Hand-over after my visit to the trade-show team of a power transistor maker.

They want a patterned 200 mm silicon wafer standing upright in a see-through display stand, 200 a year. Production wafers may not leave their plant for good, so each stand ships with an electrically dead wafer that looks finished. For important meetings their staff swap in a real one.

**The wafer**
- Both wafers follow SEMI M1: 200 ±0.2 mm across, 0.725 ±0.02 mm thick, one 90° notch 1.0 to 1.25 mm deep.
- Die drawing: step 5.9 x 7.2 mm, 0.6 mm dark gap between gold areas, a 1.2 x 0.8 mm gate pad at the middle of the lower edge, 0.3 mm clear of the large electrode. Exposures are three by three dies. Six exposures at the rim stay blank.
- The pattern, cut-off dies included, comes within 2 mm of the rim.
- Nothing touches the face further in than 3 mm from the rim.
- The grid stands level within 0.5°.

**The stand**
- At most 360 mm wide, 180 mm deep, 400 mm high and 3.5 kg.
- At least 50 mm of clear margin round the wafer, so nobody carries it with a hand across the dies.
- A 5 N push at the top edge, forward or back, must not tip it.
- Visitors hold it and press the front with a thumb: 20 N must not reach the dies.
- Closed against fingers and dust. No sealing rating.
- A white strip for a product name, at least 120 x 15 mm, hiding no more than the lowest 20 mm of the wafer.
- Staff change the wafer with at most one ordinary hand tool in 15 minutes.
- Indoors at 15 to 35 °C; air freight down to -20 °C.

**Money**
They expect to pay about 400 euros, so we should make it for 250, wafer included. They will fund no more than 3,000 euros of tooling.

The designer's answer:

**What the loads are**

The wafer weighs almost nothing: π x 100² x 0.725 mm³ of silicon is about 53 g, or 0.5 N. The real loads come from people. One pushes the top edge with 5 N, one presses the front with 20 N, and one swaps the wafer without snapping it. Freight adds cold, because any clear plastic shrinks far more than silicon.

**Closed, but able to open**

Casting the wafer in clear resin would keep dust out for good, but then nobody can change it. Clips on the rim of an open plate make the change quick and leave the dies bare to fingers. I choose two clear plates with the wafer between them: a thick back plate that carries everything and a thin cover.

Glass fails on mass. The plates have an outline of about 95,000 mm² and are 17 mm thick together, 1.6 litres, which is 4 kg in glass against a limit of 3.5 kg for the whole stand. Polycarbonate scratches too easily for something that is wiped at every show. Cast acrylic it is.

The outline is a 325 mm disc, which leaves 62.5 mm round the wafer. It runs down into a neck 260 mm wide that stands in a foot. A mould for a disc this size would swallow the 3,000 euro tooling budget many times over, so all three acrylic pieces are routed from sheet and polished.

**A gold pattern without a fab**

A mask set and a fab's process line for 200 dead wafers a year won't fit 250 euros. Engraving the lanes into the silicon would be cheap, but every groove is a place for a crack to start. I leave the silicon whole. It is a plain slice, ground at the rim and notch, with gold-topped metal put on the die areas through a stencil. Over that goes a dark polyimide film, 0.025 mm thick, with laser-cut windows that give each electrode and gate pad its sharp edge. The film is cut on a carrier, since lanes 0.6 mm wide can't be handled loose.

The pattern is trimmed at a radius of 98.5 mm and has 33 columns. One more on each side would show only slivers, at most 0.85 mm wide. That gives 663 whole dies, with cut-off ones round them. Scraps smaller than a gate pad stay covered.

**Holding 0.7 mm of silicon**

The wafer stands in a pocket 200.8 mm across. Acrylic shrinks about 0.0135 mm per degree more than silicon over this diameter, so cooling from 20 to -20 °C takes up 0.54 mm. The largest wafer leaves 0.6 mm. I set the pocket 0.4 mm high, so that a nominal wafer standing on its lower wall is centred.

A key 0.9 mm high rises from that wall into the notch. In a 1.0 mm notch it has 0.1 mm of play, or 0.06° at a 100 mm radius. In a 1.25 mm notch it has 0.35 mm, or 0.2°.

Something must press the wafer back against the floor without touching dies. A step machined into the cover would do it, but then the cover needs a recess in front of the dies, and tool marks would show exactly where people look. Instead the cover stays flat, as cast, and a clear silicone ring presses the border. The ring is 204.6 x 197.4 x 1 mm and lies in a 205 mm rebate, 1 mm deep. The pocket floor is 1.6 mm down, so the film's surface is 0.85 mm behind the cover and the ring is squeezed 0.15 mm there. I estimate that the cover bows about 0.1 mm and that some 30 N remains, spread round the whole rim. That is still to be tested.

The 0.85 mm gap also sets a lower limit on the cover's thickness. Taken as a disc supported at the rebate's edge, a 5 mm cover with a plate stiffness of 36,200 Nmm bends 2.46 x 20 x 102.5² / (16π x 36,200) = 0.28 mm under the thumb. A 3 mm cover would bend 1.3 mm and touch.

To lift the wafer out, two 20 mm scallops, 6 mm deep, reach about 6 mm under its lower rim. The label goes in front of them.

**Keeping it upright**

Rubber pads are centred 10 mm in from the edges of a foot 160 mm deep, so the tipping lever is 70 mm. The stand weighs 3.0 kg and is 363 mm high: 29.4 x 70 / 363 = 5.7 N. A 140 mm foot of the same thickness gives 4.6 N and fails. Depth is also the light way to gain stability: 20 mm more costs 0.14 kg, while 10 mm more thickness costs nearly 0.6 kg.

Even cast sheet ordered to a close tolerance varies by about 8% in thickness, so a slot can't fit raw sheet. I mill the ends of the necks to 11 and 4.5 mm, which the thinnest 12 and 5 mm sheets still allow. The slot is 15.7 mm wide and 12.5 mm deep. Its 0.2 mm of play alone would let the top rock about 6 mm, so two M5 screws from below pull the back plate's end down onto the slot's floor. At 0.3 Nm each gives about 0.3 / (0.2 x 0.005) = 300 N. The outer edge of that end has a 1 mm lead-in, so it bears 4.5 mm from the screws' axis, and the joint opens at 600 x 4.5 / 352.5 = 7.7 N at the top. The stand tips first, as long as creep in the acrylic leaves three quarters of that pull, which a long trial at 35 °C must show.

These screws are why the back plate is 12 mm thick: an M5 thread leaves 3 mm of acrylic each side in an 11 mm tongue. An 8 mm sheet would leave little more than 1 mm.

The slot's corners keep a 3.5 mm cutter radius. I make the slot 267 mm long, so the square-cornered necks miss those radii.

**Bought parts and assembly**

Four clear polycarbonate M5 x 14 screws hold the cover on a 150 mm radius; metal ones would spoil the clear margin. At 0.1 Nm they give about 100 N each, ample against the ring. Two stainless M5 x 20 screws hold the foot. Both kinds are slotted cheese heads, so one screwdriver fits all six. The four rubber pads are self-adhesive.

1. Laminate the film onto the wafer, lined up with the dies.
2. Lay the back plate pocket up, put the wafer in and push it against the pocket's lower wall, with the key in its notch. Lay the ring in its rebate; once the cover presses on it, its grip is stronger than the wafer's weight, so the wafer stays where it was put.
3. Screw on the cover and stick on the label.
4. Lower the plates into the foot, fit its two screws and stick on the pads.

**Against the brief**

- SEMI M1 wafers, 199.8 to 200.2 mm: met, with 0.6 to 1.0 mm of play across the pocket. From 0.705 to 0.745 mm thick, with or without the film, they leave the ring squeezed 0.1 to 0.17 mm.
- Die drawing: met in step (5.9 x 7.2 mm), gaps (0.6 and 0.3 mm), pads (1.2 x 0.8 mm) and blank exposures (six).
- Pattern within 2 mm of the rim: missed at the far left and right, where the last columns end 2.95 mm from it. Where cut-off dies reach the border it is 1.5 mm. Before release, the film and the stencil must get one more column on each side, whose slivers end 1.5 mm from the rim as well; the model still has only the 33 columns.
- Contact within 3 mm of the rim: met. It is 1.3 mm with everything centred, 1.7 mm with the largest wafer and the ring off-centre, and 2.3 mm if freight shakes the wafer to the top of its pocket. In the last two cases the outermost dies could be rubbed, so the ring should be laid in centred and the stand should travel upright.
- Level within 0.5°: the key allows 0.2° as long as the wafer is down on the pocket's lower wall, which depends on care when the cover is closed and on the ring's grip in freight. At the top of its pocket a nominal wafer with a 1.25 mm notch could turn about 0.8°, and the smallest wafer would clear the key altogether, so if a shake test moves it, the ring must get firmer; how well the pattern is lined up with the notch is to be tested.
- Size: met, 325 x 160 x 363 mm.
- Mass: met, 3.0 kg, or about 3.2 kg if every sheet is 8% thick.
- Clear margin: met, 62.5 mm.
- 5 N at the top: met by calculation, 5.7 N, or 5.2 N if every sheet is 8% thin, as long as the foot screws keep their pull.
- 20 N thumb: met by calculation, 0.28 mm of 0.85 mm, and still under 0.4 mm if the sheet is 8% thin.
- Fingers: met. Dust: the plates meet face to face without a gasket, so fine dust is to be tested.
- Label: met, 137 x 20 mm, hiding the lowest 16 mm.
- Wafer change: one screwdriver, met; 15 minutes, to be tested. Both necks stand in the slot. The cover alone could only slide up, dragging on the ring and leaving the wafer standing loose, so the plates leave the foot first and are opened lying flat, and all six screws come out. That is the price of one shared outline and slot.
- -20 °C: not shown. The largest wafer has only 0.06 mm left, and acrylic that shrinks a tenth more than I assume uses nearly all of it. The sheet's shrinkage must be measured or the pocket made 0.2 mm wider, and the pocket must not be cut undersize.
- 15 to 35 °C: met for the wafer's fit. At 35 °C the pocket grows 0.2 mm, so contact stays within 2.5 mm of the rim. Whether the foot screws keep their pull at 35 °C is to be tested.
- 250 euros: not costed; the slice, metal, film and routing need quotes. Routed sheet, a stencil instead of masks, and standard screws serve it.
- 3,000 euros of tooling: not costed. No piece needs a mould, but the stencil and any fixtures must be priced.

Some weak spots remain. The dead wafer has no fine circuitry, so it won't throw the coloured bands of a real one; whether it looks finished enough stays open until the buyer has judged a sample. The cover screws' heads stand 1.3 mm proud. The scallops can be seen from behind. Alcohol crazes acrylic, so staff must clean with mild soap.

design.py (build123d, millimetres) builds the pieces and their assembly, and ends with product, the parts list, where each made piece names the folder of its shop programs. Its other words: bodies: what moves as one, the first standing still; joins: how the copies of a body hold; order: each copy with the way it comes from, and how far; yearly: how many are made in a year; spec: the ratings, loads, sizes and flows of such a product.

FILE: design.py
import math

from build123d import *


# Wafer: diameter, thickness, edge and notch to SEMI M1
WAFER_D = 200
WAFER_T = 0.725
EDGE_W, EDGE_ANGLE, RIM_R = 0.5, 22, 0.2  # the same bevel on both faces
NOTCH_DEPTH, NOTCH_R = 1, 0.9  # 90 degree vee behind the label
BORDER = 1.5  # free of dies
FACE_R = WAFER_D / 2 - BORDER

# Dies: plated electrodes in the windows of the passivation, without the transistors that a fab prints under them
PITCH_X, PITCH_Y = 5.9, 7.2
COLUMNS, ROWS = 33, 28
GRID_Y = -1
LANE = 0.6
PAD_W, PAD_H, PAD_GAP = 1.2, 0.8, 0.3
FIELD = 3  # dies along each side of one exposure
BLANK_FIELDS = [(5, 2), (-5, 2), (5, -3), (-5, -3), (4, -4), (0, -5)]  # column and row of the unexposed fields
FILM_D = WAFER_D - 2 * EDGE_W
FILM_T = 0.025  # laminated polyimide with laser-cut windows

# Plates
PLATE_D = 325
BACK_T, COVER_T = 12, 5
NECK_W, NECK_BLEND = 260, 10
NECK_L = 190  # from the wafer's axis
CHAMFER = 1

# Wafer seat: a soft ring presses on the wafer's border and keeps the flat cover off the dies
RING_D, RING_BORE = 204.6, 197.4
RING_T, RING_SQUEEZE = 1, 0.15
REBATE_D = 205
POCKET_D = 200.8  # wafer pocket 200, for a SEMI M1 wafer
POCKET_DEPTH = WAFER_T + FILM_T + RING_T - RING_SQUEEZE
POCKET_Y = (POCKET_D - WAFER_D) / 2  # the wafer is centred when it stands on the pocket's wall
KEY_H = 0.9  # rises from that wall into the notch
SCALLOP_D, SCALLOP_DEPTH = 20, 6  # finger room under the wafer's rim
SCALLOPS = [(x, -94) for x in (-44, 44)]  # behind the label

# Screws: DIN 84 M5 cheese heads; clear polycarbonate at 0.1 Nm in the cover, stainless steel at 0.3 Nm in the foot
SCREW_D, SCREW_PITCH = 5, 0.8
COVER_SCREW_L, FOOT_SCREW_L = 14, 20
HEAD_D, HEAD_H = 8.5, 3.3
DRIVE_W, DRIVE_DEPTH = 1.2, 1.3
CLEAR_D, CBORE_D, CBORE_DEPTH = 5.5, 9, 3.4
COVER_LEDGE = 3  # acrylic under each head
CORE_D = SCREW_D - SCREW_PITCH
SCREW_R = 150
COVER_SCREWS = [(-SCREW_R, 0), (0, SCREW_R), (SCREW_R, 0), (0, -SCREW_R)]
FOOT_SCREWS = [(-90, 0), (90, 0)]
NECK_THREAD, NECK_HOLE = 19, 22  # depths
NECK_RELIEF = 4  # keeps the thread's pull away from the tongue's end

# Foot
FOOT_L, FOOT_W, FOOT_T, FOOT_R = 300, 160, 20, 10
SLOT_DEPTH, SLOT_PLAY, SLOT_R, SLOT_CHAMFER = 12.5, 0.2, 3.5, 0.5
BACK_TONGUE, COVER_TONGUE = 11, 4.5  # the necks' ends are milled to size, as cast sheet varies by 8%
TONGUE_H = SLOT_DEPTH + 2  # the shoulders clear a foot of thick sheet
SLOT_L, SLOT_W = NECK_W + 2 * SLOT_R, BACK_TONGUE + COVER_TONGUE + SLOT_PLAY
RUBBER_D, RUBBER_SOLE_D, RUBBER_H, RUBBER_INSET = 10, 8.4, 3, 10
SEAM = (COVER_TONGUE - BACK_TONGUE) / 2  # where the plates meet, from the slot's middle
BACK_MIDDLE = SEAM + BACK_TONGUE / 2
AXIS_Z = RUBBER_H + FOOT_T - SLOT_DEPTH + NECK_L

# Label
LABEL_W, LABEL_H, LABEL_Y = 137, 20, -94  # blank, centred sideways, over the wafer's lowest edge
LABEL_T = 0.2


def notched_disc(d, depth=NOTCH_DEPTH):
    """A disc with a rounded 90 degree notch toward -y."""
    with BuildSketch() as disc:
        Circle(d / 2)
        apex = depth + NOTCH_R * (math.sqrt(2) - 1)
        with Locations((0, -d / 2 - apex)):
            RegularPolygon(2 * apex, 4, mode=Mode.SUBTRACT)
        fillet(disc.vertices().sort_by(Axis.Y)[:3], NOTCH_R)
    return disc.sketch


def make_wafer(stock=0):
    """Face on z = 0; stock is what lapping takes off each side."""
    outline, bevel = notched_disc(WAFER_D), math.tan(math.radians(EDGE_ANGLE))
    with BuildPart() as wafer:
        with BuildSketch(Plane.XY.offset(-WAFER_T / 2)):
            add(outline)
        extrude(amount=WAFER_T / 2 + stock, both=True)
        for side in (0, -1):
            face = wafer.faces().sort_by(Axis.Z)[side]
            chamfer(face.edges(), EDGE_W + stock / bevel, EDGE_W * bevel + stock, reference=face)
        fillet(wafer.faces().filter_by(GeomType.CYLINDER).edges().filter_by(GeomType.CIRCLE), RIM_R)
    return wafer.part


def die_windows():
    """One die's large electrode, and the gate pad at the middle of its lower edge, which is the origin."""
    on_edge = (Align.CENTER, Align.MIN)
    with BuildSketch() as die:
        Rectangle(PITCH_X - LANE, PITCH_Y - LANE, align=on_edge)
        Rectangle(PAD_W + 2 * PAD_GAP, PAD_H + PAD_GAP, align=on_edge, mode=Mode.SUBTRACT)
        Rectangle(PAD_W, PAD_H, align=on_edge)
    return die.sketch


def die_places(whole):
    """Origins of the whole dies, or of those that reach the border."""
    places = [(i * PITCH_X, GRID_Y + j * PITCH_Y + LANE / 2)
              for j in range(-ROWS // 2, ROWS // 2) for i in range(-(COLUMNS // 2), COLUMNS // 2 + 1)
              if (round(i / FIELD), j // FIELD) not in BLANK_FIELDS]
    return [(x, y) for x, y in places if whole == (math.hypot(abs(x) + (PITCH_X - LANE) / 2, max(-y, y + PITCH_Y - LANE)) < FACE_R)]


def rim_windows():
    """What the border leaves of the partial dies; scraps smaller than a pad stay shut."""
    die = die_windows()
    with BuildSketch() as rim:
        with Locations(die_places(whole=False)):
            add(die)
        Circle(FACE_R, mode=Mode.INTERSECT)
    return [window for window in rim.faces() if window.area > 0.99 * PAD_W * PAD_H]


def make_passivation():
    """Lies on the wafer's face, z = 0, and covers the lanes, the blank fields and the border."""
    outline, die = notched_disc(FILM_D), die_windows()
    windows = [Location(at) * window for at in die_places(whole=True) for window in die.faces()] + rim_windows()
    with BuildPart() as film:
        extrude(Face(outline.wire(), [window.outer_wire() for window in windows]), FILM_T, dir=(0, 0, 1), clean=False)
    return film.part


def make_cushion_ring():
    with BuildPart() as ring:
        with BuildSketch():
            Circle(RING_D / 2)
            Circle(RING_BORE / 2, mode=Mode.SUBTRACT)
        extrude(amount=RING_T)
    return ring.part


def plate_outline():
    """A disc about the wafer's axis that runs down into a neck."""
    with BuildSketch() as outline:
        Circle(PLATE_D / 2)
        Rectangle(NECK_W, NECK_L, align=(Align.CENTER, Align.MAX))
        fillet(outline.vertices().group_by(Axis.Y)[1], NECK_BLEND)
    return outline.sketch


def tongue_cut(thickness, side):
    """What is milled off the neck's outer face (side 1 above z = 0, -1 below): it leaves a tongue with a lead-in."""
    section = [(0, thickness - CHAMFER), (CHAMFER, thickness), (TONGUE_H, thickness), (TONGUE_H, 2 * thickness), (0, 2 * thickness)]
    with BuildPart() as cut:
        with BuildSketch(Plane.YZ):
            Polygon([(y - NECK_L, side * z) for y, z in section], align=None)
        extrude(amount=NECK_W, both=True)
    return cut.part


def make_back_plate():
    """The face that meets the cover lies on z = 0."""
    outline, tongue, pocket = plate_outline(), tongue_cut(BACK_TONGUE, -1), notched_disc(POCKET_D, KEY_H)
    with BuildPart() as plate:
        extrude(outline, -BACK_T)
        chamfer(plate.edges().group_by(Axis.Z)[0], CHAMFER)
        add(tongue, mode=Mode.SUBTRACT)
        Hole(REBATE_D / 2, RING_T)
        with BuildSketch():
            with Locations((0, POCKET_Y)):
                add(pocket)
        extrude(amount=-POCKET_DEPTH, mode=Mode.SUBTRACT)
        with Locations(SCALLOPS):
            Hole(SCALLOP_D / 2, SCALLOP_DEPTH)
        with Locations(COVER_SCREWS):
            Hole(SCREW_D / 2)
        with Locations(Plane((0, -NECK_L, -BACK_TONGUE / 2), x_dir=(1, 0, 0), z_dir=(0, -1, 0))):
            with Locations(FOOT_SCREWS):
                CounterBoreHole(CORE_D / 2, SCREW_D / 2, NECK_THREAD, NECK_HOLE)
                Hole(CLEAR_D / 2, NECK_RELIEF)
    return plate.part


def make_cover():
    """The face that meets the back plate lies on z = 0; both faces stay as cast in front of the wafer."""
    outline, tongue = plate_outline(), tongue_cut(COVER_TONGUE, 1)
    with BuildPart() as cover:
        extrude(outline, COVER_T)
        chamfer(cover.edges().group_by(Axis.Z)[-1], CHAMFER)
        add(tongue, mode=Mode.SUBTRACT)
        with Locations([(x, y, COVER_T) for x, y in COVER_SCREWS]):
            CounterBoreHole(CLEAR_D / 2, CBORE_D / 2, COVER_T - COVER_LEDGE)
    return cover.part


def make_foot():
    """Underside on z = 0; the tongues of both plates stand in the slot."""
    with BuildPart() as foot:
        with BuildSketch():
            RectangleRounded(FOOT_L, FOOT_W, FOOT_R)
        extrude(amount=FOOT_T)
        chamfer(foot.edges().filter_by(Plane.XY), CHAMFER)
        with BuildSketch(Plane.XY.offset(FOOT_T)):
            RectangleRounded(SLOT_L, SLOT_W, SLOT_R)
        extrude(amount=-SLOT_DEPTH, mode=Mode.SUBTRACT)
        chamfer(foot.faces().sort_by(Axis.Z)[-1].inner_wires()[0].edges(), SLOT_CHAMFER)
        with Locations(Location((0, BACK_MIDDLE, 0), (180, 0, 0))):
            with Locations(FOOT_SCREWS):
                CounterBoreHole(CLEAR_D / 2, CBORE_D / 2, CBORE_DEPTH)
    return foot.part


def make_label():
    with BuildPart() as label:
        with BuildSketch():
            Rectangle(LABEL_W, LABEL_H)
        extrude(amount=LABEL_T)
    return label.part


def make_screw(length):
    with BuildPart() as screw:
        Cylinder(HEAD_D / 2, HEAD_H, align=(Align.CENTER, Align.CENTER, Align.MIN))
        Cylinder(SCREW_D / 2, length, align=(Align.CENTER, Align.CENTER, Align.MAX))
        with BuildSketch(Plane.XY.offset(HEAD_H)):
            Rectangle(2 * HEAD_D, DRIVE_W)
        extrude(amount=-DRIVE_DEPTH, mode=Mode.SUBTRACT)
    return screw.part


def make_rubber_pad():
    with BuildPart() as pad:
        Cone(RUBBER_SOLE_D / 2, RUBBER_D / 2, RUBBER_H, align=(Align.CENTER, Align.CENTER, Align.MAX))
    return pad.part


if __name__ == "__main__":
    upright = Plane((SEAM, 0, AXIS_Z), x_dir=(0, -1, 0), z_dir=(-1, 0, 0)).location
    wafer_face = upright * Location((0, 0, WAFER_T - POCKET_DEPTH))
    base = Location((0, 0, RUBBER_H), (0, 0, -90))
    corners = GridLocations(FOOT_L - 2 * RUBBER_INSET, FOOT_W - 2 * RUBBER_INSET, 2, 2)
    cover_screw, foot_screw, pad = make_screw(COVER_SCREW_L), make_screw(FOOT_SCREW_L), make_rubber_pad()
    assembly = Compound(children=[
        base * make_foot(),  # Foot-1
        upright * make_back_plate(),  # Back plate-1
        wafer_face * make_wafer(),  # Wafer-1
        wafer_face * make_passivation(),  # Passivation-1
        upright * Location((0, 0, -RING_T)) * make_cushion_ring(),  # Cushion ring-1
        upright * make_cover(),  # Cover-1
        upright * Location((0, LABEL_Y, COVER_T)) * make_label(),  # Label-1
        *[upright * Location((x, y, COVER_LEDGE)) * cover_screw for x, y in COVER_SCREWS],  # Cover screw
        *[base * Location((x, y + BACK_MIDDLE, CBORE_DEPTH), (180, 0, 0)) * foot_screw for x, y in FOOT_SCREWS],  # Foot screw
        *[base * corner * pad for corner in corners],  # Rubber pad
    ])

PADS = [f"Rubber pad-{n}" for n in range(1, 5)]
product = {
    "name": "Patterned 200 mm silicon wafer in a display stand",
    "yearly": 200,
    "pieces": {
        "Wafer": {"folder": "wafer", "material": "crystal silicon", "finish": "gold"},
        "Passivation": {"folder": "passivation", "material": "polyimide film", "finish": "#5c5426 plastic"},
        "Cushion ring": {"folder": "cushion_ring", "material": "silicone", "finish": "clear"},  # 30 Shore A
        "Back plate": {"folder": "back_plate", "material": "acrylic", "finish": "clear"},
        "Cover": {"folder": "cover", "material": "acrylic", "finish": "clear"},
        "Foot": {"folder": "foot", "material": "acrylic", "finish": "clear"},
        "Label": {"folder": "label", "material": "PET", "finish": "white plastic"},
        "Cover screw": {"bought": f"clear polycarbonate screw DIN 84 M{SCREW_D}x{COVER_SCREW_L}", "material": "PC", "finish": "clear", "grams": 0.4,
                        "threads": [{"male": True, "d": SCREW_D, "pitch": SCREW_PITCH, "from": [0, 0, 0], "to": [0, 0, -COVER_SCREW_L]}]},
        "Foot screw": {"bought": f"stainless A2 screw DIN 84 M{SCREW_D}x{FOOT_SCREW_L}", "material": "stainless steel 304", "finish": "stainless steel", "grams": 3.7,
                       "threads": [{"male": True, "d": SCREW_D, "pitch": SCREW_PITCH, "from": [0, 0, 0], "to": [0, 0, -FOOT_SCREW_L]}]},
        "Rubber pad": {"bought": "FOOT 10x3"},
    },
    "bodies": {"stand": []},
    "joins": [["Passivation-1", "Wafer-1", "glue"], ["Label-1", "Cover-1", "glue"], *[[pad, "Foot-1", "glue"] for pad in PADS]],  # film, label and pads stick by their own adhesive backing
    "order": [
        {"group": "exhibit", "steps": [
            {"put": ["Wafer-1"]},
            {"put": ["Passivation-1"], "from": [-1, 0, 0], "travel": 30}]},
        {"group": "holder", "steps": [
            {"put": ["Back plate-1"]},
            {"put": ["@exhibit"], "from": [-1, 0, 0], "travel": 30},
            {"put": ["Cushion ring-1"], "from": [-1, 0, 0], "travel": 30},
            {"put": ["Cover-1"], "from": [-1, 0, 0], "travel": 30},
            {"put": ["Cover screw-1", "Cover screw-2", "Cover screw-3", "Cover screw-4"], "from": [-1, 0, 0], "travel": 30},
            {"put": ["Label-1"], "from": [-1, 0, 0], "travel": 30}]},
        {"put": ["Foot-1"]},
        {"put": ["@holder"], "from": [0, 0, 1], "travel": 40},
        {"put": ["Foot screw-1", "Foot screw-2"], "from": [0, 0, -1], "travel": 30},
        {"put": PADS, "from": [0, 0, -1], "travel": 10},
    ],
    "spec": {
        "wafer": WAFER_D,
        "mates": [["Wafer-1", "wafer 200"], ["Back plate-1", "wafer pocket 200", [SEAM + POCKET_DEPTH, 0, AXIS_Z + POCKET_Y], [-1, 0, 0]]],
        "size": [FOOT_W, PLATE_D, AXIS_Z + PLATE_D / 2],
        "grams": 3000,
        "range_c": [15, 35],
    },
}
